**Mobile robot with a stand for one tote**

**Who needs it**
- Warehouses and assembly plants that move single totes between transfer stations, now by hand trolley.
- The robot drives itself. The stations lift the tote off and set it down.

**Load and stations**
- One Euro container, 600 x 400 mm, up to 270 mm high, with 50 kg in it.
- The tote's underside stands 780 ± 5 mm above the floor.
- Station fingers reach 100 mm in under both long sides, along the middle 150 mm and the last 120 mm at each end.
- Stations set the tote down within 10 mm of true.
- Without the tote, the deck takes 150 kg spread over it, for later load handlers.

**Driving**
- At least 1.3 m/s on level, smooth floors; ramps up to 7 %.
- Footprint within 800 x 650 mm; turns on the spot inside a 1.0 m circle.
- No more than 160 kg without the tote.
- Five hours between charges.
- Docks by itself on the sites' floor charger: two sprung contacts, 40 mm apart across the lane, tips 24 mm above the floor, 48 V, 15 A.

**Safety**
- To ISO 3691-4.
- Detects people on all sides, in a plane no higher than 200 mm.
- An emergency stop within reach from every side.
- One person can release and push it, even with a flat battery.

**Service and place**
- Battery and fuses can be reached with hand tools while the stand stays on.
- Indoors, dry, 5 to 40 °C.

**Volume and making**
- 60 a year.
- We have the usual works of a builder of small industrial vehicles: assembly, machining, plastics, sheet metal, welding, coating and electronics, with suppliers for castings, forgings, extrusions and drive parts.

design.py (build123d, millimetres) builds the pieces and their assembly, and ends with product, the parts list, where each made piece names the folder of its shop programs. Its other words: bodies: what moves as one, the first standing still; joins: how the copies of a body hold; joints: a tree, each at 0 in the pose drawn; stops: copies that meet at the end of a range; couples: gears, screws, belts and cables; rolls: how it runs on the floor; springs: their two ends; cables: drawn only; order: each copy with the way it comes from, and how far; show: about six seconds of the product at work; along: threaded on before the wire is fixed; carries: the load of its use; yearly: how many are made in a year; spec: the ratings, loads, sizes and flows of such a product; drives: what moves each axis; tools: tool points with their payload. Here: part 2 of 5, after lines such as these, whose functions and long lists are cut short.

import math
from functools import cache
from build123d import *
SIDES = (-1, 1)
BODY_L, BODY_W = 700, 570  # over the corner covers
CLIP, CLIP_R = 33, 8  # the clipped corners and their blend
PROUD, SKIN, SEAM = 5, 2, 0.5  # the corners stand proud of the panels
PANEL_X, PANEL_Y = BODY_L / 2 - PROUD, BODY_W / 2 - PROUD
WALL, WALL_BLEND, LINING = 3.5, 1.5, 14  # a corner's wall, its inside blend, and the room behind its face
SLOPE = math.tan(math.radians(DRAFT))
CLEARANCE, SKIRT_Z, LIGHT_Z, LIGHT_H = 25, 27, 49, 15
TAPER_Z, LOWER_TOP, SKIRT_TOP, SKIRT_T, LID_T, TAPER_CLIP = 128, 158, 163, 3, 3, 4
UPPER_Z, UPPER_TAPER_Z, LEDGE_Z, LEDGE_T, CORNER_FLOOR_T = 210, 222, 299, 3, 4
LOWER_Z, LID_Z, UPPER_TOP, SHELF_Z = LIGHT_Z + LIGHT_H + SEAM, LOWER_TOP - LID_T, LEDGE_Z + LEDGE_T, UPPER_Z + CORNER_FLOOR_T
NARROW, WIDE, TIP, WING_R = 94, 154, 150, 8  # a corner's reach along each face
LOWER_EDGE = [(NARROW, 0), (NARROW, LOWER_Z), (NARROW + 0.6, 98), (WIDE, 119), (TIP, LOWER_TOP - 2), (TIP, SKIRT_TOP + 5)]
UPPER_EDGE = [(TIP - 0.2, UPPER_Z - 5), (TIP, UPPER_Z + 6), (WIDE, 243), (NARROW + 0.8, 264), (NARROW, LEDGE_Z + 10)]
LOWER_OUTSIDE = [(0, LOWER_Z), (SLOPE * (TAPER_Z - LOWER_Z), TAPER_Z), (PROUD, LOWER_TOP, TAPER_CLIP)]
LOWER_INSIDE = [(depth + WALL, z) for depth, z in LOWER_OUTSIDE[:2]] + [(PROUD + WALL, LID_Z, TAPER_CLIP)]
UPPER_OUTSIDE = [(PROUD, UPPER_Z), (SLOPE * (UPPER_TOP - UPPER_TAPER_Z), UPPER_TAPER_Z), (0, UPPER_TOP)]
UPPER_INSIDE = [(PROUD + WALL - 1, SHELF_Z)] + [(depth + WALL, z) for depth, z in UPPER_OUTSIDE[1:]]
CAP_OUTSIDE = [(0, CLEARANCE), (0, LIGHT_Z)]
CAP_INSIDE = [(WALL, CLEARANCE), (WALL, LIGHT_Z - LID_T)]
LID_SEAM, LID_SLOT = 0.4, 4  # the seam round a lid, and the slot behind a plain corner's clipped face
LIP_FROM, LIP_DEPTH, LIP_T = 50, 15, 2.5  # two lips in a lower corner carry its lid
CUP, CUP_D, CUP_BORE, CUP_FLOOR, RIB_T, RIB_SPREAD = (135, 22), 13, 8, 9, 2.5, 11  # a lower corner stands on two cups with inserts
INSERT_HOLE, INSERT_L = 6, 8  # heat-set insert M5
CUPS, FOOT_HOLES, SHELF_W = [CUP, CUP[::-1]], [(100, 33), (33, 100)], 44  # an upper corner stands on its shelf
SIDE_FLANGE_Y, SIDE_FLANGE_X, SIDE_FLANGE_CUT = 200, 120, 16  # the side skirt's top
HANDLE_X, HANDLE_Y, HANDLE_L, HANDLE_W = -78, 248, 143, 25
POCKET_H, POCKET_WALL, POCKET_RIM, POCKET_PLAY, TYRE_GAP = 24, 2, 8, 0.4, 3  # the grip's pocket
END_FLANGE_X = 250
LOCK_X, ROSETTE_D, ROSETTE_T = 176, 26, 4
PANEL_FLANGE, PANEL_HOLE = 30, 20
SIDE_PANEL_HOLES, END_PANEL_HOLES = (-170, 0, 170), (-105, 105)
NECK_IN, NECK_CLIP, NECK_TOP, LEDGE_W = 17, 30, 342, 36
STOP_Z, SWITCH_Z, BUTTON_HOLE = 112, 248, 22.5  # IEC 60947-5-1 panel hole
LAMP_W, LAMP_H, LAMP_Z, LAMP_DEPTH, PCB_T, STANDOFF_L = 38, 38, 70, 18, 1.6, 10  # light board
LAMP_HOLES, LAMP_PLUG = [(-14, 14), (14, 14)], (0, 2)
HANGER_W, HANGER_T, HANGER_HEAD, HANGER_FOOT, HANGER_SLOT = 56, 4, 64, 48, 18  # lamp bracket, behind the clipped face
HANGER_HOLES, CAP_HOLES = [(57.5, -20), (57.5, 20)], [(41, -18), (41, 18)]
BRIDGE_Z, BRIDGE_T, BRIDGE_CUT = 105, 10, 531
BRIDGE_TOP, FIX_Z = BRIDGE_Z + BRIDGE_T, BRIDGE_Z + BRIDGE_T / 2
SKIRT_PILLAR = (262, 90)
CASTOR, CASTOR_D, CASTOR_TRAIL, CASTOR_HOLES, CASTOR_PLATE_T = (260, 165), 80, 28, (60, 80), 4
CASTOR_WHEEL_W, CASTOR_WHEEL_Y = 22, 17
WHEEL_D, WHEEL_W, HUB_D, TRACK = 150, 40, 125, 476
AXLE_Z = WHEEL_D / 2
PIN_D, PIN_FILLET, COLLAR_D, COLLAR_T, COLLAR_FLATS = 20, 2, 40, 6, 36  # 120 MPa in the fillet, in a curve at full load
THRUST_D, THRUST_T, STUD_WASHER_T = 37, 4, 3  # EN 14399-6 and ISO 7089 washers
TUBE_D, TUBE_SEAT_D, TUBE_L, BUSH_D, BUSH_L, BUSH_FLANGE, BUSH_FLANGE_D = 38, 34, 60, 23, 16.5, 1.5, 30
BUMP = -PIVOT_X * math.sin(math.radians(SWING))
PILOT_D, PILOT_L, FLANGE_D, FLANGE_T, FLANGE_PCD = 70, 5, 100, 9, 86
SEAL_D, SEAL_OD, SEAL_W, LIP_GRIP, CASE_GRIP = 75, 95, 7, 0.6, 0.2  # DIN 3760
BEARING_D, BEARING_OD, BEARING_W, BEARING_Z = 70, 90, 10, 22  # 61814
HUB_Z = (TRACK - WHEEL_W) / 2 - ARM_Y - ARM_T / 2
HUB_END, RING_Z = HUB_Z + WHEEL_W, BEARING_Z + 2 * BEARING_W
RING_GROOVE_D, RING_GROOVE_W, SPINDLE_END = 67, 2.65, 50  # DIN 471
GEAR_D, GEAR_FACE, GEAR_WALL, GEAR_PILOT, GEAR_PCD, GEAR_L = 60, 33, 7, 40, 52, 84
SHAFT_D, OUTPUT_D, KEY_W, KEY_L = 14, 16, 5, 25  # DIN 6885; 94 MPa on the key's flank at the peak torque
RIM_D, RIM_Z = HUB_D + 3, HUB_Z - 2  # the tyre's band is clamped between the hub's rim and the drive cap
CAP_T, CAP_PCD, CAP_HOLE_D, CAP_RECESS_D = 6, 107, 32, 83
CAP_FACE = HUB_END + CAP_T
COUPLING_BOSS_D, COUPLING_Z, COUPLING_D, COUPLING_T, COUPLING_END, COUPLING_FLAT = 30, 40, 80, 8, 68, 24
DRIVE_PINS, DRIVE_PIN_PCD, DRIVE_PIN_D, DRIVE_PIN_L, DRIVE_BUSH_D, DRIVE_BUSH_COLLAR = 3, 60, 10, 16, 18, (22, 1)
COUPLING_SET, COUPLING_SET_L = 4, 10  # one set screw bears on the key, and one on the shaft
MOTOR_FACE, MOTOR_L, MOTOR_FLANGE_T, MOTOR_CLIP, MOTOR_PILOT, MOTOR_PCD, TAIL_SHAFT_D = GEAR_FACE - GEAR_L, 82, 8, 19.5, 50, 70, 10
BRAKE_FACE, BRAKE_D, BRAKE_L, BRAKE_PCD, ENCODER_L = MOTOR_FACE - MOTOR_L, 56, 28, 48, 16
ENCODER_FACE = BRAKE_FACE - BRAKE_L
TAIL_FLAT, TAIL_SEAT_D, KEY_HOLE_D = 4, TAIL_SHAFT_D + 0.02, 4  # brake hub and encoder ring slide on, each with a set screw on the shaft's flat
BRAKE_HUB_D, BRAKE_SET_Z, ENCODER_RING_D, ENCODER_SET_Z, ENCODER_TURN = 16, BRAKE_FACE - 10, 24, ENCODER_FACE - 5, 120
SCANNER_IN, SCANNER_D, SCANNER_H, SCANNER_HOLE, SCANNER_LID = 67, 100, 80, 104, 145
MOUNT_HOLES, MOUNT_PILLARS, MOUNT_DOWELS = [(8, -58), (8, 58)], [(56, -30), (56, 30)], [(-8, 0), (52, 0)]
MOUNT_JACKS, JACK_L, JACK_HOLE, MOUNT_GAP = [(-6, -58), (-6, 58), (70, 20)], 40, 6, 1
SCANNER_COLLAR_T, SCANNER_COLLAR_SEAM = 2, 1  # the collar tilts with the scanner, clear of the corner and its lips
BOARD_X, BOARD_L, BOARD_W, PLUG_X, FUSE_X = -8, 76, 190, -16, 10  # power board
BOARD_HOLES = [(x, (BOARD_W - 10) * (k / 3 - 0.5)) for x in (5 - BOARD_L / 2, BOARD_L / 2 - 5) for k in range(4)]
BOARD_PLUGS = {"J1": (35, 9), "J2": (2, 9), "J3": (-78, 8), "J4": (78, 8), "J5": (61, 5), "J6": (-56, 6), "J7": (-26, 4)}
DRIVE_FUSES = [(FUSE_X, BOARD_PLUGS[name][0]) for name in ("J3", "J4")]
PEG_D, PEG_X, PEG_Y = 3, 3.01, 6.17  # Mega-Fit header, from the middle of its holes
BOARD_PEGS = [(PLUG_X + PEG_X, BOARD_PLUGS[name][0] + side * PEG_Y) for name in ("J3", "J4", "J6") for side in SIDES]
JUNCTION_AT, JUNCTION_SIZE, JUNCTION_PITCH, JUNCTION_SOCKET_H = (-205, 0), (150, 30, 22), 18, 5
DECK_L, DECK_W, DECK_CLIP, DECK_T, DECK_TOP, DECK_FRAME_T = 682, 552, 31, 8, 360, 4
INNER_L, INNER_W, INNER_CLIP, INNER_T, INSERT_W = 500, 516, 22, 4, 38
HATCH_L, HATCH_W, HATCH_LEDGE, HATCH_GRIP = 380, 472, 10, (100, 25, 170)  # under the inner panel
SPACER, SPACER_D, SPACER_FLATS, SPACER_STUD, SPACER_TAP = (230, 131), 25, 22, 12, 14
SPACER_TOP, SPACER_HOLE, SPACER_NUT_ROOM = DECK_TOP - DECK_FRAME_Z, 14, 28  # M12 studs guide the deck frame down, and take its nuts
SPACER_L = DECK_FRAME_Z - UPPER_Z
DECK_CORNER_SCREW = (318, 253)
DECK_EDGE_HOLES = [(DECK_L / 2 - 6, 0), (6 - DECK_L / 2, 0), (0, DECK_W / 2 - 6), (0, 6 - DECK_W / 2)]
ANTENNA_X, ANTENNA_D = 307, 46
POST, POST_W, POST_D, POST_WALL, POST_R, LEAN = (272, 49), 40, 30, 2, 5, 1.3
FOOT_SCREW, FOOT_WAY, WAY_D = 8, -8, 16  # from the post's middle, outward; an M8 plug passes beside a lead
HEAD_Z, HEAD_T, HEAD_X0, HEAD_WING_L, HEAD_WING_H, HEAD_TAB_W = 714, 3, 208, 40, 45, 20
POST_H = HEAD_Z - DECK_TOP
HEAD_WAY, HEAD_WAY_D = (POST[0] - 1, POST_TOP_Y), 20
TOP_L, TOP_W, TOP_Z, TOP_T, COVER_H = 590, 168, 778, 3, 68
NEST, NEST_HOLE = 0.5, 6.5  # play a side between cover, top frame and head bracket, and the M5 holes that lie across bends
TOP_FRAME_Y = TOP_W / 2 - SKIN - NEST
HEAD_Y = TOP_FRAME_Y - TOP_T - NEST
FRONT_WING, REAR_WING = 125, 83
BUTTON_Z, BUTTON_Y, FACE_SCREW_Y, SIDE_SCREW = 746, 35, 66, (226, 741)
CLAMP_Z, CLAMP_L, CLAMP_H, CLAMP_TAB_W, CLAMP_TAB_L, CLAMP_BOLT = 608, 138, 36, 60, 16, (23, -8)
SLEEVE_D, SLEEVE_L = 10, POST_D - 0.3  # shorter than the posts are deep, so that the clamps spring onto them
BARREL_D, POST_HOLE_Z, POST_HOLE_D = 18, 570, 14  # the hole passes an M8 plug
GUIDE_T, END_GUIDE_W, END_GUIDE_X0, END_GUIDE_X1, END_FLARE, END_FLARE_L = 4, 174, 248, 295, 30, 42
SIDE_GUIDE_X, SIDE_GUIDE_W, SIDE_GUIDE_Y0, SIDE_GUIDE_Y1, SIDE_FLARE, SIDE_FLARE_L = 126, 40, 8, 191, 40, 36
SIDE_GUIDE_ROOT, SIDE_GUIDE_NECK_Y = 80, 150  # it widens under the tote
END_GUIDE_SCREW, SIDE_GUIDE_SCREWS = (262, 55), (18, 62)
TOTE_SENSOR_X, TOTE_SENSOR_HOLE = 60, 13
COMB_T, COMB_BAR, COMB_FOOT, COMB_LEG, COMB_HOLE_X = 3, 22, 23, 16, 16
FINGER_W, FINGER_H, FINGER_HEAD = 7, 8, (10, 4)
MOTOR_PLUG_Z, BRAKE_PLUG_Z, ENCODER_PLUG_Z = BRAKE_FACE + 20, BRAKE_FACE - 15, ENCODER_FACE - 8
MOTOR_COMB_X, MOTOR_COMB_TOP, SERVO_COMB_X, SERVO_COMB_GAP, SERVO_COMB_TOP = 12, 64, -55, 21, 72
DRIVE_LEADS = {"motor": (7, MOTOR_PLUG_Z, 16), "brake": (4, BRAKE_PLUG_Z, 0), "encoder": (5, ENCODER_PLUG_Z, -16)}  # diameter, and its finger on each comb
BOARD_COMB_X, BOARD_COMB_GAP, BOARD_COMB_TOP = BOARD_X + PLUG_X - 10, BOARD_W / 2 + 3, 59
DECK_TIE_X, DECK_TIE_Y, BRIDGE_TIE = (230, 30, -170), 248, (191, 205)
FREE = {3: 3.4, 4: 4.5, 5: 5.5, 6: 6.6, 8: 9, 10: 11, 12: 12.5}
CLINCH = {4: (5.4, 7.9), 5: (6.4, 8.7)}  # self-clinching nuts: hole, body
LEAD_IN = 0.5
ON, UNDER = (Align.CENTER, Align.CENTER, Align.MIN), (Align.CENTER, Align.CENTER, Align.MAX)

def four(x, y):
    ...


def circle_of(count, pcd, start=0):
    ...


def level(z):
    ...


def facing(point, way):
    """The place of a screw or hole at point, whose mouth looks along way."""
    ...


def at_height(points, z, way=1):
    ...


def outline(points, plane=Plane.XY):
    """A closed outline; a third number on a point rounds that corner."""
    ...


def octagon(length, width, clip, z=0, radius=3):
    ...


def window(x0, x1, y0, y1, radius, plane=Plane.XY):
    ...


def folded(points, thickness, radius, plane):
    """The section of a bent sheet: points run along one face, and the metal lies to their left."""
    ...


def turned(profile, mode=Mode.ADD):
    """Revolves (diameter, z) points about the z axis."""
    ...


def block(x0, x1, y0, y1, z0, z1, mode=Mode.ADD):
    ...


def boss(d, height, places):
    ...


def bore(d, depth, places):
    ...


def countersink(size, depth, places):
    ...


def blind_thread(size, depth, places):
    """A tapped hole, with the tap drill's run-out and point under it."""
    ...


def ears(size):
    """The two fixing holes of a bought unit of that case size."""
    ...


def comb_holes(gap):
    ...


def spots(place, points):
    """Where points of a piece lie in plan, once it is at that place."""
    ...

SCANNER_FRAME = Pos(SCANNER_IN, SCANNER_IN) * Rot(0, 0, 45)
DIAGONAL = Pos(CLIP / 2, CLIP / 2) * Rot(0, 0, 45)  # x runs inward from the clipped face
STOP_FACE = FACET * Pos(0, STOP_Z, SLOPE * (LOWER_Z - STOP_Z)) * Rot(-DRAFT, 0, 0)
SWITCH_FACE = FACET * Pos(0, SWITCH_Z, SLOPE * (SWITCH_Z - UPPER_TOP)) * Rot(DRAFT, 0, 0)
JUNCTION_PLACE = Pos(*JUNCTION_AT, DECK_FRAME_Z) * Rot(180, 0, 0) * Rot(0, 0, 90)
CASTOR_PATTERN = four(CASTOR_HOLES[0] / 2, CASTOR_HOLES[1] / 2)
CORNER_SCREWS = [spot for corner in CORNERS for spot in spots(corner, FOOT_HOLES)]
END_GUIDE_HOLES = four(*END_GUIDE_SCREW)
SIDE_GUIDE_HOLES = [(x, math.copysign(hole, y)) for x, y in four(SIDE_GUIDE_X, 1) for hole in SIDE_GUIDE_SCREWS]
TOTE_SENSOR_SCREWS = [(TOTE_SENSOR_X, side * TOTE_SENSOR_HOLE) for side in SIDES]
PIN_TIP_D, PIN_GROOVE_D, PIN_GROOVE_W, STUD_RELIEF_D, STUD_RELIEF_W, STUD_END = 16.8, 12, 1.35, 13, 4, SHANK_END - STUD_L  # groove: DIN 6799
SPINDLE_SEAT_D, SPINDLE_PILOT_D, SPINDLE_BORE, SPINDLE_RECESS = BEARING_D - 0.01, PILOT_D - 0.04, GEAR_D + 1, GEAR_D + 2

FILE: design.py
def make_spindle():
    """Hollow stub axle: the reducer sits inside it, and the bearings' standing rings slide on (h6)."""
    wall = GEAR_FACE + GEAR_WALL
    groove = [(SPINDLE_SEAT_D, RING_Z), (RING_GROOVE_D, RING_Z), (RING_GROOVE_D, RING_Z + RING_GROOVE_W), (SPINDLE_SEAT_D, RING_Z + RING_GROOVE_W)]
    with BuildPart() as part:
        turned([
            (SPINDLE_BORE + 1, -PILOT_L), (SPINDLE_PILOT_D - 1, -PILOT_L), (SPINDLE_PILOT_D, LEAD_IN - PILOT_L), (SPINDLE_PILOT_D, 0),
            (FLANGE_D, 0), (FLANGE_D, FLANGE_T), (SEAL_D, FLANGE_T), (SEAL_D, BEARING_Z - 1), (SEAL_D - 1, BEARING_Z), (SPINDLE_SEAT_D, BEARING_Z),
            *groove, (SPINDLE_SEAT_D, SPINDLE_END - 1), (SPINDLE_SEAT_D - 2, SPINDLE_END), (SPINDLE_RECESS, SPINDLE_END), (SPINDLE_RECESS, wall),
            (GEAR_PILOT, wall), (GEAR_PILOT, GEAR_FACE + LEAD_IN), (GEAR_PILOT + 1, GEAR_FACE), (SPINDLE_BORE, GEAR_FACE), (SPINDLE_BORE, LEAD_IN - PILOT_L),
        ])
        bore(6, FLANGE_T, at_height(circle_of(6, FLANGE_PCD), FLANGE_T))
        bore(FREE[5], GEAR_WALL, at_height(circle_of(4, GEAR_PCD, 45), wall))
    return part.part


HUB_BORE, HUB_LAND_D, HUB_SEAT_D = BEARING_OD - 0.03, BEARING_OD - 5, HUB_D - 0.1
HUB_SCREWS = circle_of(6, CAP_PCD, 30)


def make_wheel_hub():
    """The bearings' outer rings turn under the load, so they are pressed in (N7). The tyre slides on and is bonded, so that the bore keeps its size."""
    seal = HUB_Z + SEAL_W
    with BuildPart() as part:
        turned([
            (SEAL_OD + 1, RIM_Z), (RIM_D, RIM_Z), (RIM_D, HUB_Z), (HUB_SEAT_D, HUB_Z), (HUB_SEAT_D, HUB_END - 1), (HUB_SEAT_D - 2, HUB_END), (HUB_BORE + 1, HUB_END), (HUB_BORE, HUB_END - LEAD_IN),
            (HUB_BORE, BEARING_Z), (HUB_LAND_D, BEARING_Z), (HUB_LAND_D, seal), (SEAL_OD, seal), (SEAL_OD, RIM_Z + LEAD_IN),
        ])
        blind_thread(5, 12, at_height(HUB_SCREWS, HUB_END))
    return part.part


CAP_SPIGOT_D, KEYWAY_TO, KEYSEAT_R, OUTPUT_SEAT_D = HUB_BORE - 0.05, OUTPUT_D / 2 + 2.3, OUTPUT_D / 2 - 3, OUTPUT_D - 0.01
DRIVE_PIN_SPOTS, DRIVE_PIN_SEAT_D, COUPLING_FACE = circle_of(DRIVE_PINS, DRIVE_PIN_PCD, 180), DRIVE_PIN_D - 0.02, COUPLING_END - COUPLING_T
COUPLING_FLATS = [Rot(0, 0, 360 * k / DRIVE_PINS) * facing((0, 0, COUPLING_END - COUPLING_T / 2), (1, 0, 0)) for k in range(DRIVE_PINS)]
COUPLING_SETS = COUPLING_FLATS[:2]


def make_drive_cap():
    """Takes the coupling's bushes, and stands clear of its hub; the spigot holds the bearings' outer rings in the wheel hub."""
    with BuildPart() as part:
        turned([
            (CAP_RECESS_D, RING_Z), (CAP_SPIGOT_D - 1, RING_Z), (CAP_SPIGOT_D, RING_Z + LEAD_IN), (CAP_SPIGOT_D, HUB_END), (RIM_D, HUB_END), (RIM_D, CAP_FACE - 1), (RIM_D - 2, CAP_FACE),
            (CAP_HOLE_D, CAP_FACE), (CAP_HOLE_D, HUB_END), (CAP_RECESS_D, HUB_END),
        ])
        bore(FREE[5], CAP_T, at_height(HUB_SCREWS, CAP_FACE))
        bore(DRIVE_BUSH_D, CAP_T, at_height(DRIVE_PIN_SPOTS, CAP_FACE))
    return part.part


def make_coupling_hub():
    """Keyed and set on the whole length of the reducer's shaft. Only its three pins touch the wheel, each in a soft bush."""
    with BuildPart() as part:
        turned([
            (OUTPUT_D + 1, COUPLING_Z), (COUPLING_BOSS_D - 1, COUPLING_Z), (COUPLING_BOSS_D, COUPLING_Z + LEAD_IN), (COUPLING_BOSS_D, COUPLING_FACE), (COUPLING_D, COUPLING_FACE),
            (COUPLING_D, COUPLING_END - 1), (COUPLING_D - 2, COUPLING_END), (OUTPUT_D, COUPLING_END), (OUTPUT_D, COUPLING_Z + LEAD_IN),
        ])
        with Locations(*[place * Pos(0, 0, COUPLING_FLAT) for place in COUPLING_FLATS]):
            Box(COUPLING_D, COUPLING_D, COUPLING_D, align=ON, mode=Mode.SUBTRACT)
        block(0, KEYWAY_TO, -KEY_W / 2, KEY_W / 2, COUPLING_Z, COUPLING_END, Mode.SUBTRACT)
        bore(DRIVE_PIN_SEAT_D, COUPLING_T, at_height(DRIVE_PIN_SPOTS, COUPLING_END))
        bore(COUPLING_SET, COUPLING_FLAT, [place * Pos(0, 0, COUPLING_FLAT) for place in COUPLING_SETS])
    return part.part


# ---------------------------------------------------------------- covers
def corner_plan(depth, z, extra_clip=0):
    """A corner's plan, depth behind its outer faces."""
    clip, far = CLIP + extra_clip - depth * (2 - math.sqrt(2)), WIDE + 30
    radius = max(CLIP_R - depth, 2)
    return outline([(depth + clip, depth, radius), (far, depth), (far, far), (depth, far), (depth, depth + clip, radius)], level(z))


def wing(edge, grow, plane):
    """A corner seen square to one face; grow moves its shaped edge toward the panel."""
    points = [(s, z, WING_R) if s == WIDE else (s, z) for s, z in edge]
    shape = outline([(-30, edge[0][1]), *points, (-30, edge[-1][1])])
    with BuildSketch(plane) as sketch:
        add(shape)
        if grow:
            offset(amount=grow, kind=Kind.INTERSECTION)
    return sketch.sketch


def corner_loft(plans):
    with BuildPart() as part:
        loft([corner_plan(*plan) for plan in plans], ruled=True)
    return part.part


def corner_shell(outside, inside, edge, closed_end=None):
    """The wall between two lofts, trimmed on both faces to the shaped edge; the hollow's bottom (0) or top (-1) is blended."""
    with BuildPart() as hollow:
        add(corner_loft(inside))
        if closed_end is not None:
            fillet(hollow.faces().sort_by(Axis.Z)[closed_end].edges(), WALL_BLEND)
    with BuildPart() as part:
        add(corner_loft(outside))
        for plane in (Plane.XZ, Plane.YZ):
            extrude(wing(edge, 0, plane), 2 * WIDE, both=True, mode=Mode.INTERSECT)
        add(hollow.part, mode=Mode.SUBTRACT)
    return part.part


def cup_ribs():
    """Two splayed ribs tie a cup to the wall that runs along x."""
    s, depth = CUP
    with BuildPart() as part:
        for side in SIDES:
            sections = []
            for z, root, half in ((BRIDGE_TOP + 5, WALL, RIB_T / 2 - 0.4), (LID_Z, PROUD + 2, RIB_T / 2)):
                foot = s + side * RIB_SPREAD * (depth - root) / (depth - WALL)
                sections.append(outline([(foot - half, root), (foot + half, root), (s + half, depth), (s - half, depth)], level(z)))
            loft(sections)
    return part.part


@cache
def make_lower_corner():
    """One moulding serves all four lower corners."""
    height = LID_Z - BRIDGE_TOP
    with BuildPart() as part:
        add(corner_shell(LOWER_OUTSIDE, LOWER_INSIDE, LOWER_EDGE))
        extrude(corner_plan(*LOWER_INSIDE[-1]), LID_T, mode=Mode.SUBTRACT)  # seat of the collar or lid
        add(cup_ribs())
        mirror(cup_ribs(), Plane(origin=(0, 0, 0), z_dir=(1, -1, 0)))
        block(LIP_FROM, NARROW, PROUD + 2, LIP_DEPTH, LID_Z - LIP_T, LID_Z)
        block(PROUD + 2, LIP_DEPTH, LIP_FROM, NARROW, LID_Z - LIP_T, LID_Z)
        with Locations(*at_height(CUPS, BRIDGE_TOP)):
            Cone(CUP_D / 2, CUP_D / 2 + SLOPE * height, height, align=ON)
        with Locations(*at_height(CUPS, BRIDGE_TOP + CUP_FLOOR)):
            Cone(CUP_BORE / 2, CUP_BORE / 2 + SLOPE * height, height, align=ON, mode=Mode.SUBTRACT)
        bore(INSERT_HOLE, CUP_FLOOR, at_height(CUPS, BRIDGE_TOP + CUP_FLOOR))
    return part.part


def make_scanner_corner():
    with BuildPart() as part:
        add(make_lower_corner())
        bore(BUTTON_HOLE, LINING, [STOP_FACE])
    return part.part


def make_corner_lid():
    with BuildPart() as part:
        extrude(corner_plan(PROUD + WALL + LID_SEAM, 0, TAPER_CLIP + LID_SLOT * math.sqrt(2)), LID_T)
        block(0, NARROW, 0, NARROW, 0, LID_T, Mode.INTERSECT)
    return part.part


def make_light_strip():
    with BuildPart() as part:
        extrude(corner_plan(0, 0), LIGHT_H)
        extrude(corner_plan(LINING, 0), LIGHT_H, mode=Mode.SUBTRACT)
        block(0, NARROW, 0, NARROW, 0, LIGHT_H, Mode.INTERSECT)
    return part.part


def make_corner_cap():
    """Open below; its top carries the light strip, and reaches in under the lamp bracket."""
    with BuildPart() as part:
        add(corner_shell(CAP_OUTSIDE, CAP_INSIDE, [(NARROW, z) for _, z in CAP_OUTSIDE], -1))
        extrude(corner_plan(LINING, LIGHT_Z - LID_T, (HANGER_FOOT - LINING) * math.sqrt(2)), LID_T, mode=Mode.SUBTRACT)
        bore(FREE[4], LID_T, at_height(spots(DIAGONAL, CAP_HOLES), LIGHT_Z))
    return part.part


HANGER_BACK = LAMP_DEPTH + PCB_T + STANDOFF_L


def make_lamp_bracket():
    """Hangs under a castor bridge with a light board and a corner cap; the stop button and the cable pass its slot."""
    front = HANGER_BACK - HANGER_T
    with BuildPart() as part:
        extrude(folded([(HANGER_HEAD, BRIDGE_Z), (front, BRIDGE_Z), (front, LIGHT_Z), (HANGER_FOOT, LIGHT_Z)], HANGER_T, HANGER_T, Plane.XZ), HANGER_W / 2, both=True)
        block(front, HANGER_FOOT, -HANGER_SLOT / 2, HANGER_SLOT / 2, LAMP_Z - 6, BRIDGE_Z, Mode.SUBTRACT)
        bore(FREE[5], HANGER_T, at_height(HANGER_HOLES, BRIDGE_Z))
        bore(4, HANGER_T, at_height(CAP_HOLES, LIGHT_Z + HANGER_T))
        bore(4.2, HANGER_T, [facing((HANGER_BACK, v, LAMP_Z + z), (1, 0, 0)) for v, z in LAMP_HOLES])  # self-clinching standoffs
    return part.part


def make_scanner_collar():
    thick = SCANNER_COLLAR_T
    with BuildPart() as part:
        extrude(corner_plan(PROUD + WALL + SCANNER_COLLAR_SEAM, 0, TAPER_CLIP), thick)
        inner = 2 * SCANNER_IN + 76 * math.sqrt(2) - SCANNER_LID
        extrude(outline([(0, 0), (SCANNER_LID, 0), (SCANNER_LID, inner), (inner, SCANNER_LID), (0, SCANNER_LID)]), thick, mode=Mode.INTERSECT)
        bore(SCANNER_HOLE, thick, [Pos(SCANNER_IN, SCANNER_IN, thick)])
        bore(FREE[4], thick, at_height(spots(SCANNER_FRAME, MOUNT_PILLARS), thick))
        bore(JACK_HOLE, thick, at_height(spots(SCANNER_FRAME, MOUNT_JACKS), thick))
    return part.part


@cache
def make_upper_corner():
    with BuildPart() as part:
        add(corner_shell(UPPER_OUTSIDE, UPPER_INSIDE, UPPER_EDGE, 0))
        extrude(corner_plan(SHELF_W, UPPER_Z), CORNER_FLOOR_T, mode=Mode.SUBTRACT)
        bore(FREE[4], CORNER_FLOOR_T, at_height(FOOT_HOLES, SHELF_Z))
    return part.part


def make_switch_corner():
    # One takes the main switch. The other takes the service socket
    with BuildPart() as part:
        add(make_upper_corner())
        bore(BUTTON_HOLE, LINING, [SWITCH_FACE])
    return part.part


def trim_ends(edge, span):
    """Cuts the corners' shaped edges out of both ends of a panel that lies along x."""
    for side in SIDES:
        plane = Plane(origin=(side * span / 2, 0, 0), x_dir=(-side, 0, 0), z_dir=(0, side, 0))
        extrude(wing(edge, SEAM, plane), BODY_W, both=True, mode=Mode.SUBTRACT)


# Skirts and panels lie along x, with their outer face at y = 0 and the robot toward +y.
def grip_outline(grow, z):
    handle = PANEL_Y - HANDLE_Y
    return window(HANDLE_X - HANDLE_L / 2 - grow, HANDLE_X + HANDLE_L / 2 + grow, handle - HANDLE_W / 2 - grow, handle + HANDLE_W / 2 + grow, max(2 + grow, 1), level(z))


def make_side_skirt():
    reach, fold_end, root = PANEL_Y - SIDE_FLANGE_Y, SIDE_FLANGE_X - SIDE_FLANGE_CUT, 2 * SKIRT_T + 2
    with BuildPart() as part:
        extrude(folded([(reach, SKIRT_TOP), (0, SKIRT_TOP), (0, SKIRT_Z)], SKIRT_T, SKIRT_T, Plane.YZ.offset(fold_end)), -BODY_L / 2 - fold_end)
        block(fold_end, BODY_L / 2, 0, SKIRT_T, SKIRT_Z, SKIRT_TOP - 1)
        extrude(outline([(fold_end, root), (SIDE_FLANGE_X, root + SIDE_FLANGE_CUT), (SIDE_FLANGE_X, reach), (fold_end, reach)], level(SKIRT_TOP - SKIRT_T)), SKIRT_T)
        block(fold_end, fold_end + SKIRT_T + 0.5, 0, SKIRT_T, SKIRT_TOP - root, SKIRT_TOP, Mode.SUBTRACT)  # bend relief
        trim_ends(LOWER_EDGE, BODY_L)
        extrude(grip_outline(0, SKIRT_TOP), -SKIRT_T, mode=Mode.SUBTRACT)
        bore(FREE[6], SKIRT_T, [facing((side * LOCK_X, 0, FIX_Z), (0, -1, 0)) for side in SIDES])
    return part.part


def make_grip_pocket():
    """Bonded under a side skirt's slot, it keeps fingers off the tyre; its floor curves over the tyre at full bump."""
    room, axle = WHEEL_D + 2 * TYRE_GAP, facing((0, 0, AXLE_Z + BUMP), (0, -1, 0))
    with BuildPart() as hollow:
        extrude(grip_outline(-POCKET_PLAY - POCKET_WALL, SKIRT_TOP), POCKET_WALL - POCKET_H)
        bore(room + 2 * POCKET_WALL, PANEL_Y, [axle])
    with BuildPart() as part:
        extrude(grip_outline(POCKET_RIM, SKIRT_TOP - SKIRT_T), -POCKET_WALL)
        block(-WHEEL_D / 6, WHEEL_D, 0, PANEL_Y, 0, SKIRT_TOP, Mode.SUBTRACT)  # the rim ends short of the tyre
        extrude(grip_outline(-POCKET_PLAY, SKIRT_TOP), -POCKET_H)
        bore(room, PANEL_Y, [axle])
        add(hollow.part, mode=Mode.SUBTRACT)
    return part.part


def make_end_skirt():
    with BuildPart() as part:
        extrude(folded([(PANEL_X - END_FLANGE_X, SKIRT_TOP), (0, SKIRT_TOP), (0, SKIRT_Z)], SKIRT_T, SKIRT_T, Plane.YZ), BODY_W / 2, both=True)
        trim_ends(LOWER_EDGE, BODY_W)
        bore(FREE[5], SKIRT_T, at_height([(side * SKIRT_PILLAR[1], PANEL_X - SKIRT_PILLAR[0]) for side in SIDES], SKIRT_TOP))
    return part.part


def upper_panel(span, holes):
    with BuildPart() as part:
        extrude(folded([(0, LEDGE_Z - 0.3), (0, UPPER_Z), (PANEL_FLANGE, UPPER_Z)], SKIN, SKIN, Plane.YZ), span / 2, both=True)
        trim_ends(UPPER_EDGE, span)
        bore(FREE[4], SKIN, at_height([(x, PANEL_HOLE) for x in holes], UPPER_Z + SKIN))
    return part.part


def make_side_panel():
    return upper_panel(BODY_L, SIDE_PANEL_HOLES)


def make_end_panel():
    return upper_panel(BODY_W, END_PANEL_HOLES)


def make_rosette():
    with BuildPart() as part:
        turned([(0, 0), (ROSETTE_D, 0), (ROSETTE_D, ROSETTE_T - 1.5), (ROSETTE_D - 3, ROSETTE_T), (0, ROSETTE_T)])
        countersink(6, ROSETTE_T, [Pos(0, 0, ROSETTE_T)])
    return part.part


def make_ledge():
    with BuildPart() as part:
        extrude(octagon(2 * PANEL_X, 2 * PANEL_Y, CLIP - 3), LEDGE_T)
        extrude(octagon(2 * (PANEL_X - LEDGE_W), 2 * (PANEL_Y - LEDGE_W), 20), LEDGE_T, mode=Mode.SUBTRACT)
        bore(FREE[4], LEDGE_T, at_height(CORNER_SCREWS, LEDGE_T))
    return part.part


def make_neck_half():
    x, y = PANEL_X - NECK_IN, PANEL_Y - NECK_IN
    path = [(-x, -0.3), (-x, NECK_CLIP - y), (NECK_CLIP - x, -y), (x - NECK_CLIP, -y), (x, NECK_CLIP - y), (x, -0.3)]
    with BuildPart() as part:
        extrude(folded(path, SKIN, SKIN, Plane.XY), NECK_TOP - LEDGE_Z - LEDGE_T)
    return part.part


# ---------------------------------------------------------------- deck
SPACER_RELIEF_D, SPACER_RELIEF_W, SPACER_FLAT_L, SPACER_RUN_OUT = 6.2, 2.5, 14, 2.8


def make_deck_spacer():
    """Its upper stud ends flush with the deck, and takes a screw of the inner panel."""
    top = SPACER_L + SPACER_TOP
    stud = [(0, -SPACER_STUD), (6, -SPACER_STUD), (8, 1 - SPACER_STUD), (8, -SPACER_RELIEF_W), (SPACER_RELIEF_D, -SPACER_RELIEF_W), (SPACER_RELIEF_D, 0)]
    with BuildPart() as part:
        turned([*stud, (SPACER_D, 0), (SPACER_D, SPACER_L - LEAD_IN), (SPACER_D - 1, SPACER_L), (12, SPACER_L), (12, top - 1), (10, top), (0, top)])
        blind_thread(5, SPACER_TAP, [Pos(0, 0, top)])
        for side in SIDES:
            block(side * SPACER_FLATS / 2, side * SPACER_D, -SPACER_D, SPACER_D, SPACER_L - SPACER_FLAT_L, SPACER_L, Mode.SUBTRACT)
    return part.part


def hatch_outline(inset):
    return window(inset - HATCH_L / 2, HATCH_L / 2 - inset, inset - HATCH_W / 2, HATCH_W / 2 - inset, HATCH_LEDGE + 6 - inset)

def make_deck_frame():
    """Steel sheet under the deck; the posts stand on it, and the hatch plate lies on the rim of its window."""
    with BuildPart() as part:
        extrude(octagon(DECK_L, DECK_W, DECK_CLIP), DECK_FRAME_T)
        extrude(hatch_outline(HATCH_LEDGE), DECK_FRAME_T, mode=Mode.SUBTRACT)
        bore(SPACER_HOLE, DECK_FRAME_T, at_height(four(*SPACER), DECK_FRAME_T))
        bore(FREE[8], DECK_FRAME_T, at_height(four(POST[0], POST[1] + FOOT_SCREW), DECK_FRAME_T))
        bore(WAY_D, DECK_FRAME_T, at_height(four(POST[0], POST[1] + FOOT_WAY), DECK_FRAME_T))
        bore(FREE[12], DECK_FRAME_T, at_height([(side * ANTENNA_X, 0) for side in SIDES], DECK_FRAME_T))
        bore(4, DECK_FRAME_T, at_height(four(*DECK_CORNER_SCREW) + spots(JUNCTION_PLACE, ears(JUNCTION_SIZE)), DECK_FRAME_T))
        bore(4, DECK_FRAME_T, at_height([(x, side * DECK_TIE_Y) for x in DECK_TIE_X for side in SIDES], DECK_FRAME_T))
        bore(3, DECK_FRAME_T, at_height(DECK_EDGE_HOLES, DECK_FRAME_T))
    return part.part


def make_deck():
    with BuildPart() as part:
        extrude(octagon(DECK_L, DECK_W, DECK_CLIP), DECK_T)
        with BuildSketch():
            with Locations(*four(*POST)):
                RectangleRounded(POST_D + 1.5, POST_W + 1.5, POST_R)  # room for the welded pairs' scatter
        extrude(amount=DECK_T, mode=Mode.SUBTRACT)
        extrude(hatch_outline(0), DECK_T, mode=Mode.SUBTRACT)
        bore(FREE[12], DECK_T, at_height([(side * ANTENNA_X, 0) for side in SIDES], DECK_T))
        bore(SPACER_NUT_ROOM, DECK_T, at_height(four(*SPACER), DECK_T))
        bore(FREE[5], DECK_T, at_height(spots(JUNCTION_PLACE, ears(JUNCTION_SIZE)), DECK_T))  # over the junction box's screws
        countersink(4, DECK_T, at_height(four(*DECK_CORNER_SCREW), DECK_T))
        countersink(3, DECK_T, at_height(DECK_EDGE_HOLES, DECK_T))
    return part.part


def make_hatch_plate():
    """Backs the inner panel. Both come out between the posts, and open the way to battery, fuses and plugs."""
    length, width, y = HATCH_GRIP
    with BuildPart() as part:
        extrude(hatch_outline(SEAM), DECK_T)
        with BuildSketch():
            with Locations((0, -y), (0, y)):
                SlotOverall(length, width)
        extrude(amount=DECK_T, mode=Mode.SUBTRACT)
        bore(24, DECK_T, [Pos(0, 0, DECK_T)])  # port for other load handlers
    return part.part


def make_inner_panel():
    with BuildPart() as part:
        extrude(octagon(INNER_L, INNER_W, INNER_CLIP, radius=8), INNER_T)
        with BuildSketch():
            RectangleRounded(INSERT_W + 0.6, INSERT_W + 0.6, 2, rotation=45)
        extrude(amount=INNER_T, mode=Mode.SUBTRACT)
        countersink(5, INNER_T, at_height(four(*SPACER), INNER_T))
    return part.part


def make_centre_insert():
    with BuildPart() as part:
        extrude(window(-INSERT_W / 2, INSERT_W / 2, -INSERT_W / 2, INSERT_W / 2, 2), INNER_T)
    return part.part


# ---------------------------------------------------------------- stand
def make_post_foot():
    with BuildPart() as part:
        extrude(window(-POST_D / 2, POST_D / 2, -POST_W / 2, POST_W / 2, POST_R), DECK_T)
        bore(8, DECK_T, [Pos(0, FOOT_SCREW, DECK_T)])
        bore(WAY_D, DECK_T, [Pos(0, FOOT_WAY, DECK_T)])
    return part.part


POST_L = POST_H / math.cos(math.radians(LEAN))
POST_HOLE_AT = (POST_HOLE_Z - DECK_TOP) / math.cos(math.radians(LEAN))


def make_post():
    """Rectangular tube along z, both ends mitred by its lean."""
    rise = POST_W * math.tan(math.radians(LEAN))
    with BuildPart() as part:
        with BuildSketch(level(-5)):
            RectangleRounded(POST_D, POST_W, POST_R)
            RectangleRounded(POST_D - 2 * POST_WALL, POST_W - 2 * POST_WALL, POST_R - POST_WALL, mode=Mode.SUBTRACT)
        extrude(amount=POST_L + 10)
        extrude(outline([(-POST_W, -rise), (POST_W, rise), (POST_W, POST_L + rise), (-POST_W, POST_L - rise)], Plane.YZ), POST_D, both=True, mode=Mode.INTERSECT)
    return part.part


def make_cable_post():
    with BuildPart() as part:
        add(make_post())
        bore(POST_HOLE_D, 2 * POST_WALL, [facing((-POST_D / 2, 0, POST_HOLE_AT), (-1, 0, 0))])
    return part.part


def make_head_bracket():
    """Welded on a pair of posts; two tabs carry the top frame. Its side screws spring the two wings shut on it, with 0.6 of their 5 kN."""
    half, face, tab_h = HEAD_Y, TOP_L / 2 - SKIN, TOP_Z - TOP_T - HEAD_Z
    wing_end = HEAD_X0 + HEAD_WING_L
    with BuildPart() as part:
        extrude(folded([(-half, HEAD_WING_H), (-half, 0), (half, 0), (half, HEAD_WING_H)], HEAD_T, HEAD_T, Plane.YZ.offset(HEAD_X0)), HEAD_WING_L)
        block(wing_end, wing_end + 4, 8 - half, half - 8, 0, HEAD_T)  # between the bend reliefs
        block(wing_end + 4, face - 2 * HEAD_T, 0.5 - half, half - 0.5, 0, HEAD_T)
        for side in SIDES:
            extrude(folded([(face - 20, 0), (face, 0), (face, tab_h)], HEAD_T, HEAD_T, Plane.XZ.offset(-side * (FACE_SCREW_Y - 1))), HEAD_TAB_W / 2, both=True)
            bore(CLINCH[5][0], HEAD_T, [facing((face, side * FACE_SCREW_Y, BUTTON_Z - HEAD_Z), (1, 0, 0)), facing((SIDE_SCREW[0], side * half, SIDE_SCREW[1] - HEAD_Z), (0, side, 0))])
            bore(HEAD_WAY_D, HEAD_T, [Pos(HEAD_WAY[0], side * HEAD_WAY[1], HEAD_T)])
    return part.part


def make_top_frame():
    half, end, depth = TOP_FRAME_Y, TOP_L / 2 - SKIN, TOP_Z - HEAD_Z
    with BuildPart() as part:
        extrude(folded([(half, -depth), (half, 0), (-half, 0), (-half, -depth)], TOP_T, TOP_T, Plane.YZ), end - 3, both=True)
        block(0.3 - end, end - 0.3, 2 * TOP_T + 0.5 - half, half - 2 * TOP_T - 0.5, -TOP_T, 0)
        bore(CLINCH[4][0], TOP_T, at_height(END_GUIDE_HOLES + SIDE_GUIDE_HOLES, 0))
        bore(FREE[3], TOP_T, at_height(TOTE_SENSOR_SCREWS, 0))
        bore(12, TOP_T, [Pos(TOTE_SENSOR_X, 0)])
        bore(NEST_HOLE, TOP_T, [facing((x, y, SIDE_SCREW[1] - TOP_Z), (0, y, 0)) for x, y in four(SIDE_SCREW[0], half)])
    return part.part


def end_cover(wing_length):
    """Wraps one end of the top frame; its face is at x = 0 and its top edge at z = 0."""
    half = TOP_W / 2
    with BuildPart() as part:
        extrude(folded([(-wing_length, -half), (0, -half), (0, half), (-wing_length, half)], SKIN, SKIN, Plane.XY), -COVER_H)
        bore(NEST_HOLE, SKIN, [facing((0, side * FACE_SCREW_Y, BUTTON_Z - TOP_Z), (1, 0, 0)) for side in SIDES])
        bore(NEST_HOLE, SKIN, [facing((SIDE_SCREW[0] - TOP_L / 2, side * half, SIDE_SCREW[1] - TOP_Z), (0, side, 0)) for side in SIDES])
    return part.part


def make_button_panel():
    with BuildPart() as part:
        add(end_cover(FRONT_WING))
        bore(BUTTON_HOLE, SKIN, [facing((0, y, BUTTON_Z - TOP_Z), (1, 0, 0)) for y in (-BUTTON_Y, 0, BUTTON_Y)])
    return part.part


def make_rear_cover():
    with BuildPart() as part:
        add(end_cover(REAR_WING))
        bore(BUTTON_HOLE, SKIN, [facing((0, 0, BUTTON_Z - TOP_Z), (1, 0, 0))])
    return part.part


def make_sensor_clamp():
    """Lies on the posts at x = 0, with its tab between them. Two, bolted down onto their sleeves, pinch the posts with 190 N."""
    root = CLAMP_H / 2 + 3
    top, half = root + 2 * SKIN, [(CLAMP_L / 2, -CLAMP_H / 2, 2), (CLAMP_L / 2, CLAMP_H / 2, 2), (CLAMP_TAB_W / 2, CLAMP_H / 2, 2.5), (CLAMP_TAB_W / 2, root)]
    with BuildPart() as part:
        extrude(outline(half + [(-y, z, *r) for y, z, *r in half[::-1]], Plane.YZ), SKIN)
        extrude(folded([(SKIN, 0), (SKIN, top), (SKIN - CLAMP_TAB_L, top)], SKIN, SKIN, Plane.XZ), CLAMP_TAB_W / 2, both=True)
        bore(BARREL_D + 0.5, SKIN, [facing((SKIN, 0, 0), (1, 0, 0))])
        bore(FREE[5], SKIN, [facing((SKIN, side * CLAMP_BOLT[0], CLAMP_BOLT[1]), (1, 0, 0)) for side in SIDES])
    return part.part


def make_clamp_sleeve():
    with BuildPart() as part:
        boss(SLEEVE_D, SLEEVE_L, [Pos()])
        bore(FREE[5], SLEEVE_L, [Pos(0, 0, SLEEVE_L)])
    return part.part


def guide(base, flare, length, width, holes, root=None):
    """A flat foot along -x from the origin, widened by root, and a lip that leans outward from upright by flare."""
    tip = (length * math.sin(math.radians(flare)), GUIDE_T + length * math.cos(math.radians(flare)))
    with BuildPart() as part:
        extrude(folded([tip, (0, GUIDE_T), (-base, GUIDE_T)], GUIDE_T, GUIDE_T + 1, Plane.XZ), width / 2, both=True)
        if root:
            extrude(outline(root + [(x, -y, *r) for x, y, *r in root[::-1]]), GUIDE_T)
        countersink(4, GUIDE_T, at_height(holes, GUIDE_T))
    return part.part


def make_end_guide():
    return guide(END_GUIDE_X1 - END_GUIDE_X0, END_FLARE, END_FLARE_L, END_GUIDE_W, [(END_GUIDE_SCREW[0] - END_GUIDE_X1, side * END_GUIDE_SCREW[1]) for side in SIDES])


def make_side_guide():
    base = SIDE_GUIDE_Y1 - SIDE_GUIDE_Y0
    root = [(-base, SIDE_GUIDE_W / 2), (TOP_W / 2 - SIDE_GUIDE_Y1, SIDE_GUIDE_ROOT / 2, 20), (SIDE_GUIDE_NECK_Y - SIDE_GUIDE_Y1, SIDE_GUIDE_W / 2)]
    return guide(base, SIDE_FLARE, SIDE_FLARE_L, SIDE_GUIDE_W, [(y - SIDE_GUIDE_Y1, 0) for y in SIDE_GUIDE_SCREWS], root)


# ---------------------------------------------------------------- strain-relief combs
def fingers(places, top, plane):
    """They stand on a comb's bar; the head keeps a tie from sliding off."""
    with BuildSketch(plane) as sketch:
        for size, foot in (((FINGER_W, FINGER_H), top), (FINGER_HEAD, top + FINGER_H)):
            with Locations(*[(along, foot) for along in places]):
                Rectangle(*size, align=(Align.CENTER, Align.MIN))
    return sketch.sketch


def standing_comb(places, gap, top):
    """A bar on two legs, with the leads on its face at x = 0 and its feet behind."""
    with BuildPart() as part:
        extrude(folded([(0, top), (0, 0), (COMB_FOOT, 0)], COMB_T, COMB_T, Plane.XZ), gap + COMB_LEG, both=True)
        block(0, COMB_FOOT, -gap, gap, 0, top - COMB_BAR, Mode.SUBTRACT)
        extrude(fingers(places, top, Plane.YZ), COMB_T)
        bore(FREE[4], COMB_T, at_height(comb_holes(gap), COMB_T))
    return part.part


def make_servo_comb():
    return standing_comb([finger for _, _, finger in DRIVE_LEADS.values()], SERVO_COMB_GAP, SERVO_COMB_TOP)


def make_board_comb():
    """Bridges the power board beside its plugs, and takes the leads' weight and pull off them."""
    return standing_comb([-y for y, _ in BOARD_PLUGS.values()], BOARD_COMB_GAP, BOARD_COMB_TOP)


MOTOR_SCREWS, MOTOR_COMB_Z = circle_of(4, MOTOR_PCD, -45), MOTOR_FACE - MOTOR_FLANGE_T - COMB_T


def make_motor_comb():
    """About the axle. Its foot lies under two of the motor's screws, and its bar runs beside the three sockets."""
    near, far, low, flange = MOTOR_COMB_X + 2 * COMB_T, GEAR_D / 2 + 5, MOTOR_COMB_TOP - COMB_BAR, MOTOR_COMB_Z + COMB_T
    with BuildPart() as part:
        extrude(outline([(near, -GEAR_D / 2), (far, -GEAR_D / 2, 6), (far, low), (near, low)], level(MOTOR_COMB_Z)), COMB_T)
        extrude(octagon(GEAR_D + 0.6, GEAR_D + 0.6, MOTOR_CLIP + 0.2, MOTOR_COMB_Z, 2), COMB_T, mode=Mode.SUBTRACT)
        extrude(folded([(far, flange), (MOTOR_COMB_X, flange), (MOTOR_COMB_X, ENCODER_FACE - ENCODER_L)], COMB_T, COMB_T, Plane.XZ.offset(-low)), -COMB_BAR)
        extrude(fingers([-z for _, z, _ in DRIVE_LEADS.values()], MOTOR_COMB_TOP, Plane(origin=(MOTOR_COMB_X, 0, 0), x_dir=(0, 0, -1), z_dir=(1, 0, 0))), COMB_T)
        bore(FREE[5], COMB_T, at_height(MOTOR_SCREWS[:2], flange))
    return part.part


# ---------------------------------------------------------------- circuit boards
def make_light_board():
    with BuildPart() as part:
        Box(LAMP_W, LAMP_H, PCB_T, align=ON)
        bore(3.2, PCB_T, at_height(LAMP_HOLES, PCB_T))
    return part.part


def make_power_board():
    with BuildPart() as part:
        Box(BOARD_L, BOARD_W, PCB_T, align=ON)
        bore(3.2, PCB_T, at_height(BOARD_HOLES, PCB_T))
        bore(2.4, PCB_T, at_height(DRIVE_FUSES, PCB_T))  # the fuse holders' pegs
        bore(PEG_D, PCB_T, at_height(BOARD_PEGS, PCB_T))
    return part.part


# ---------------------------------------------------------------- bought: drive units, along the axle
def ring(outer, inner, z0, z1):
    with BuildPart() as part:
        turned([(inner, z0), (outer, z0), (outer, z1), (inner, z1)])
    return part.part


def radial(d, z):
    return facing((d / 2, 0, z), (1, 0, 0))


def square_flange(z0, z1):
    extrude(window(-GEAR_D / 2, GEAR_D / 2, -GEAR_D / 2, GEAR_D / 2, 4, level(z0)), z1 - z0)


CARRIER_Z, KEY_Z = MOTOR_FACE + 56, COUPLING_Z + 1


def make_reducer_housing():
    with BuildPart() as part:
        square_flange(MOTOR_FACE, MOTOR_FACE + 24)
        turned([(0, MOTOR_FACE), (GEAR_D - 1, MOTOR_FACE), (GEAR_D - 1, MOTOR_FACE + 24), (GEAR_D, MOTOR_FACE + 25), (GEAR_D, GEAR_FACE), (GEAR_PILOT - 0.03, GEAR_FACE), (GEAR_PILOT - 0.03, GEAR_FACE + 3), (0, GEAR_FACE + 3)])
        turned([(0, MOTOR_FACE), (MOTOR_PILOT, MOTOR_FACE), (MOTOR_PILOT, MOTOR_FACE + 4), (32.1, MOTOR_FACE + 4), (32.1, MOTOR_FACE + 32.1), (44, MOTOR_FACE + 32.1), (44, GEAR_FACE - 11.9), (17.1, GEAR_FACE - 11.9), (17.1, GEAR_FACE + 3), (0, GEAR_FACE + 3)], Mode.SUBTRACT)
        bore(5, 10, at_height(circle_of(4, GEAR_PCD, 45), GEAR_FACE))
        bore(5, 12, at_height(circle_of(4, MOTOR_PCD, 45), MOTOR_FACE, -1))
    return part.part


def make_reducer_input():
    with BuildPart() as part:
        turned([(SHAFT_D, MOTOR_FACE + 5), (32, MOTOR_FACE + 5), (32, MOTOR_FACE + 32.2), (43.8, MOTOR_FACE + 32.2), (43.8, CARRIER_Z - 0.2), (0, CARRIER_Z - 0.2), (0, MOTOR_FACE + 31), (SHAFT_D, MOTOR_FACE + 31)])
    return part.part


def make_reducer_output():
    with BuildPart() as part:
        turned([(0, CARRIER_Z), (43.8, CARRIER_Z), (43.8, GEAR_FACE - 12), (17, GEAR_FACE - 12), (17, GEAR_FACE + 5), (OUTPUT_SEAT_D, GEAR_FACE + 5), (OUTPUT_SEAT_D, COUPLING_END - LEAD_IN), (OUTPUT_SEAT_D - 1, COUPLING_END), (0, COUPLING_END)])
        extrude(key_outline(KEY_W - 0.03), KEY_W, mode=Mode.SUBTRACT)  # P9 keyseat
    return part.part


def key_outline(width):
    with BuildSketch(Plane.YZ.offset(KEYSEAT_R)) as sketch:
        with Locations((0, KEY_Z + KEY_L / 2)):
            SlotOverall(KEY_L, width, rotation=90)
    return sketch.sketch


def make_key():
    with BuildPart() as part:
        extrude(key_outline(KEY_W), KEY_W)
    return part.part


PLUG_Y = GEAR_D / 2 + 7


def make_motor_stator():
    with BuildPart() as part:
        square_flange(MOTOR_FACE - MOTOR_FLANGE_T, MOTOR_FACE)
        extrude(octagon(GEAR_D, GEAR_D, MOTOR_CLIP, BRAKE_FACE, 2), MOTOR_L - MOTOR_FLANGE_T)
        boss(MOTOR_PILOT - 0.03, 3, [Pos(0, 0, MOTOR_FACE)])
        block(-11, 11, GEAR_D / 2, PLUG_Y + 7, MOTOR_PLUG_Z - 9, MOTOR_PLUG_Z + 9)  # keyed power socket
        turned([(0, BRAKE_FACE), (TAIL_SHAFT_D + 0.1, BRAKE_FACE), (TAIL_SHAFT_D + 0.1, BRAKE_FACE + 11.9), (31, BRAKE_FACE + 11.9), (31, MOTOR_FACE - 11.9), (SHAFT_D + 0.1, MOTOR_FACE - 11.9), (SHAFT_D + 0.1, MOTOR_FACE + 3), (0, MOTOR_FACE + 3)], Mode.SUBTRACT)
        bore(FREE[5], MOTOR_FLANGE_T, at_height(circle_of(4, MOTOR_PCD, 45), MOTOR_FACE))
        bore(3, 9, at_height(circle_of(3, BRAKE_PCD, 30), BRAKE_FACE, -1))
    return part.part


def make_motor_rotor():
    tail = ENCODER_FACE - 9
    with BuildPart() as part:
        turned([(0, tail), (TAIL_SHAFT_D, tail), (TAIL_SHAFT_D, BRAKE_FACE + 12), (30, BRAKE_FACE + 12), (30, MOTOR_FACE - 12), (SHAFT_D, MOTOR_FACE - 12), (SHAFT_D, MOTOR_FACE + 30), (0, MOTOR_FACE + 30)])
        block(TAIL_FLAT, TAIL_SHAFT_D, -TAIL_SHAFT_D, TAIL_SHAFT_D, tail, BRAKE_FACE - 1, Mode.SUBTRACT)
    return part.part


def make_brake_magnet():
    with BuildPart() as part:
        turned([(41, BRAKE_FACE), (BRAKE_D, BRAKE_FACE), (BRAKE_D, ENCODER_FACE), (17, ENCODER_FACE), (17, BRAKE_FACE - 6.2), (41, BRAKE_FACE - 6.2)])
        block(-7, 7, BRAKE_D / 2 - 1, PLUG_Y + 5, ENCODER_FACE + 6, BRAKE_FACE - 8)  # keyed socket
        bore(FREE[3], BRAKE_L, at_height(circle_of(3, BRAKE_PCD, 30), BRAKE_FACE))
        bore(6, 4, at_height(circle_of(3, BRAKE_PCD, 30), ENCODER_FACE, -1))
        bore(3, 8, at_height(circle_of(2, BRAKE_PCD, ENCODER_TURN), ENCODER_FACE, -1))
        bore(KEY_HOLE_D, BRAKE_D / 2, [radial(BRAKE_D, BRAKE_SET_Z)])
    return part.part


def make_brake_disc():
    with BuildPart() as part:
        turned([(TAIL_SEAT_D, BRAKE_FACE - 1), (40, BRAKE_FACE - 1), (40, BRAKE_FACE - 6), (BRAKE_HUB_D, BRAKE_FACE - 6), (BRAKE_HUB_D, BRAKE_FACE - 14), (TAIL_SEAT_D, BRAKE_FACE - 14)])
        block(TAIL_FLAT + 0.02, 6, -4, 4, BRAKE_FACE - 14, BRAKE_FACE - 1)  # D-shaped bore
        bore(3, BRAKE_HUB_D / 2, [radial(BRAKE_HUB_D, BRAKE_SET_Z)])
    return part.part


def make_encoder_ring():
    with BuildPart() as part:
        add(ring(ENCODER_RING_D, TAIL_SEAT_D, ENCODER_FACE - 9, ENCODER_FACE - 1))
        bore(3, ENCODER_RING_D / 2, [radial(ENCODER_RING_D, ENCODER_SET_Z)])
    return part.part


def make_encoder_head():
    back = ENCODER_FACE - ENCODER_L
    with BuildPart() as part:
        turned([(25, ENCODER_FACE), (BRAKE_D, ENCODER_FACE), (BRAKE_D, back + 1), (BRAKE_D - 2, back), (0, back), (0, ENCODER_FACE - 10), (25, ENCODER_FACE - 10)])
        block(-11, 11, BRAKE_D / 2 - 5, PLUG_Y + 5, back + 2, ENCODER_FACE - 2)  # a keyed socket for each channel
        bore(FREE[3], ENCODER_L, at_height(circle_of(2, BRAKE_PCD, ENCODER_TURN), ENCODER_FACE))
        bore(KEY_HOLE_D, BRAKE_D / 2, [radial(BRAKE_D, ENCODER_SET_Z)])
    return part.part


def make_tyre():
    with BuildPart() as part:
        turned([(HUB_D + 1, HUB_Z), (WHEEL_D, HUB_Z, 2), (WHEEL_D, HUB_END, 2), (HUB_D, HUB_END), (HUB_D, HUB_Z + LEAD_IN)])
    return part.part


def make_bearing_ring(inner):
    """One ring of a 61814; the inner one carries the ball track, which runs in the outer one's groove."""
    mid = BEARING_W / 2
    with BuildPart() as part:
        if inner:
            turned([(BEARING_D, 0), (76, 0), (76, mid - 2.5), (86, mid - 2.5), (86, mid + 2.5), (76, mid + 2.5), (76, BEARING_W), (BEARING_D, BEARING_W)])
        else:
            turned([(84, 0), (BEARING_OD, 0), (BEARING_OD, BEARING_W), (84, BEARING_W), (84, mid + 2.55), (86.1, mid + 2.55), (86.1, mid - 2.55), (84, mid - 2.55)])
    return part.part


def make_shaft_seal():
    case = SEAL_OD + CASE_GRIP
    with BuildPart() as part:
        turned([(SEAL_D + 1, 0), (case, 0), (case, SEAL_W), (SEAL_OD - 4, SEAL_W), (SEAL_OD - 4, 2), (SEAL_D + 4, 2), (SEAL_D + 3, SEAL_W - 1), (SEAL_D + 0.4, SEAL_W - 1), (SEAL_D - LIP_GRIP, SEAL_W - 2)])
    return part.part


def make_circlip():
    """Of even section, without lugs: it stands 2.5 clear of the turning cap."""
    with BuildPart() as part:
        turned([(RING_GROOVE_D, 0), (78, 0), (78, 2.5), (RING_GROOVE_D, 2.5)])
        block(0, 45, -3, 3, 0, 2.5, Mode.SUBTRACT)
    return part.part


def make_coupling_bush():
    (collar_d, collar_t), outer, inner = DRIVE_BUSH_COLLAR, DRIVE_BUSH_D + 0.2, DRIVE_PIN_D - 0.1
    with BuildPart() as part:
        turned([(inner, -CAP_T), (outer - 1, -CAP_T), (outer, LEAD_IN - CAP_T), (outer, 0), (collar_d, 0), (collar_d, collar_t), (inner, collar_t)])
    return part.part


def make_bush():
    with BuildPart() as part:
        turned([(PIN_D, -BUSH_FLANGE), (BUSH_FLANGE_D, -BUSH_FLANGE), (BUSH_FLANGE_D, 0), (BUSH_D + 0.04, 0), (BUSH_D + 0.04, BUSH_L - BUSH_FLANGE), (PIN_D, BUSH_L - BUSH_FLANGE)])
    return part.part


def make_thrust_washer():
    """Its chamfer clears the pin's fillet."""
    hole = PIN_D + 1
    with BuildPart() as part:
        turned([(hole + 2 * PIN_FILLET, 0), (THRUST_D, 0), (THRUST_D, THRUST_T), (hole, THRUST_T), (hole, PIN_FILLET)])
    return part.part


def make_e_clip():
    with BuildPart() as part:
        turned([(PIN_GROOVE_D, 0), (23, 0), (23, 1.3), (PIN_GROOVE_D, 1.3)])
        block(0, PIN_GROOVE_D, -5.2, 5.2, 0, 1.3, Mode.SUBTRACT)
    return part.part


# ---------------------------------------------------------------- bought: castors
def make_castor_plate():
    with BuildPart() as part:
        extrude(window(-CASTOR_HOLES[0] / 2 - 10, CASTOR_HOLES[0] / 2 + 10, -CASTOR_HOLES[1] / 2 - 10, CASTOR_HOLES[1] / 2 + 10, 8), -CASTOR_PLATE_T)
        boss(62, 8, [Pos(0, 0, -12)])
        bore(20.1, 12, [Pos()])
        bore(32, 5, [Pos()])
        bore(FREE[8], CASTOR_PLATE_T, at_height(CASTOR_PATTERN, 0))
    return part.part


def castor_fork(d, trail, height):
    axle, span = d / 2 - height, CASTOR_WHEEL_Y + CASTOR_WHEEL_W / 2
    with BuildPart() as part:
        turned([(0, -1), (30, -1), (30, -4.95), (20, -4.95), (20, -12.05), (62, -12.05), (62, -17), (56, -20), (0, -20)])
        extrude(outline([(-24, -18), (26, -18), (trail + 14, axle - 14, 10), (trail - 12, axle - 14, 10)], Plane.XZ), CASTOR_WHEEL_Y - CASTOR_WHEEL_W / 2 - 0.2, both=True)
        boss(12, 2 * span, [facing((trail, -span, axle), (0, 1, 0))])
        boss(20, 3.8, [facing((trail, side * span, axle), (0, -side, 0)) for side in SIDES])
    return part.part


def castor_wheel(d):
    half = CASTOR_WHEEL_W / 2
    with BuildPart() as part:
        turned([(12.1, -half), (d, -half, 4), (d, half, 4), (d - 18, half), (d - 20, half - 4), (12.1, half - 4)])
    return part.part


# ---------------------------------------------------------------- bought: electrics
SCANNER_PLUG_U, SCANNER_PLUG_Z = SCANNER_D / 2 + 8, 14
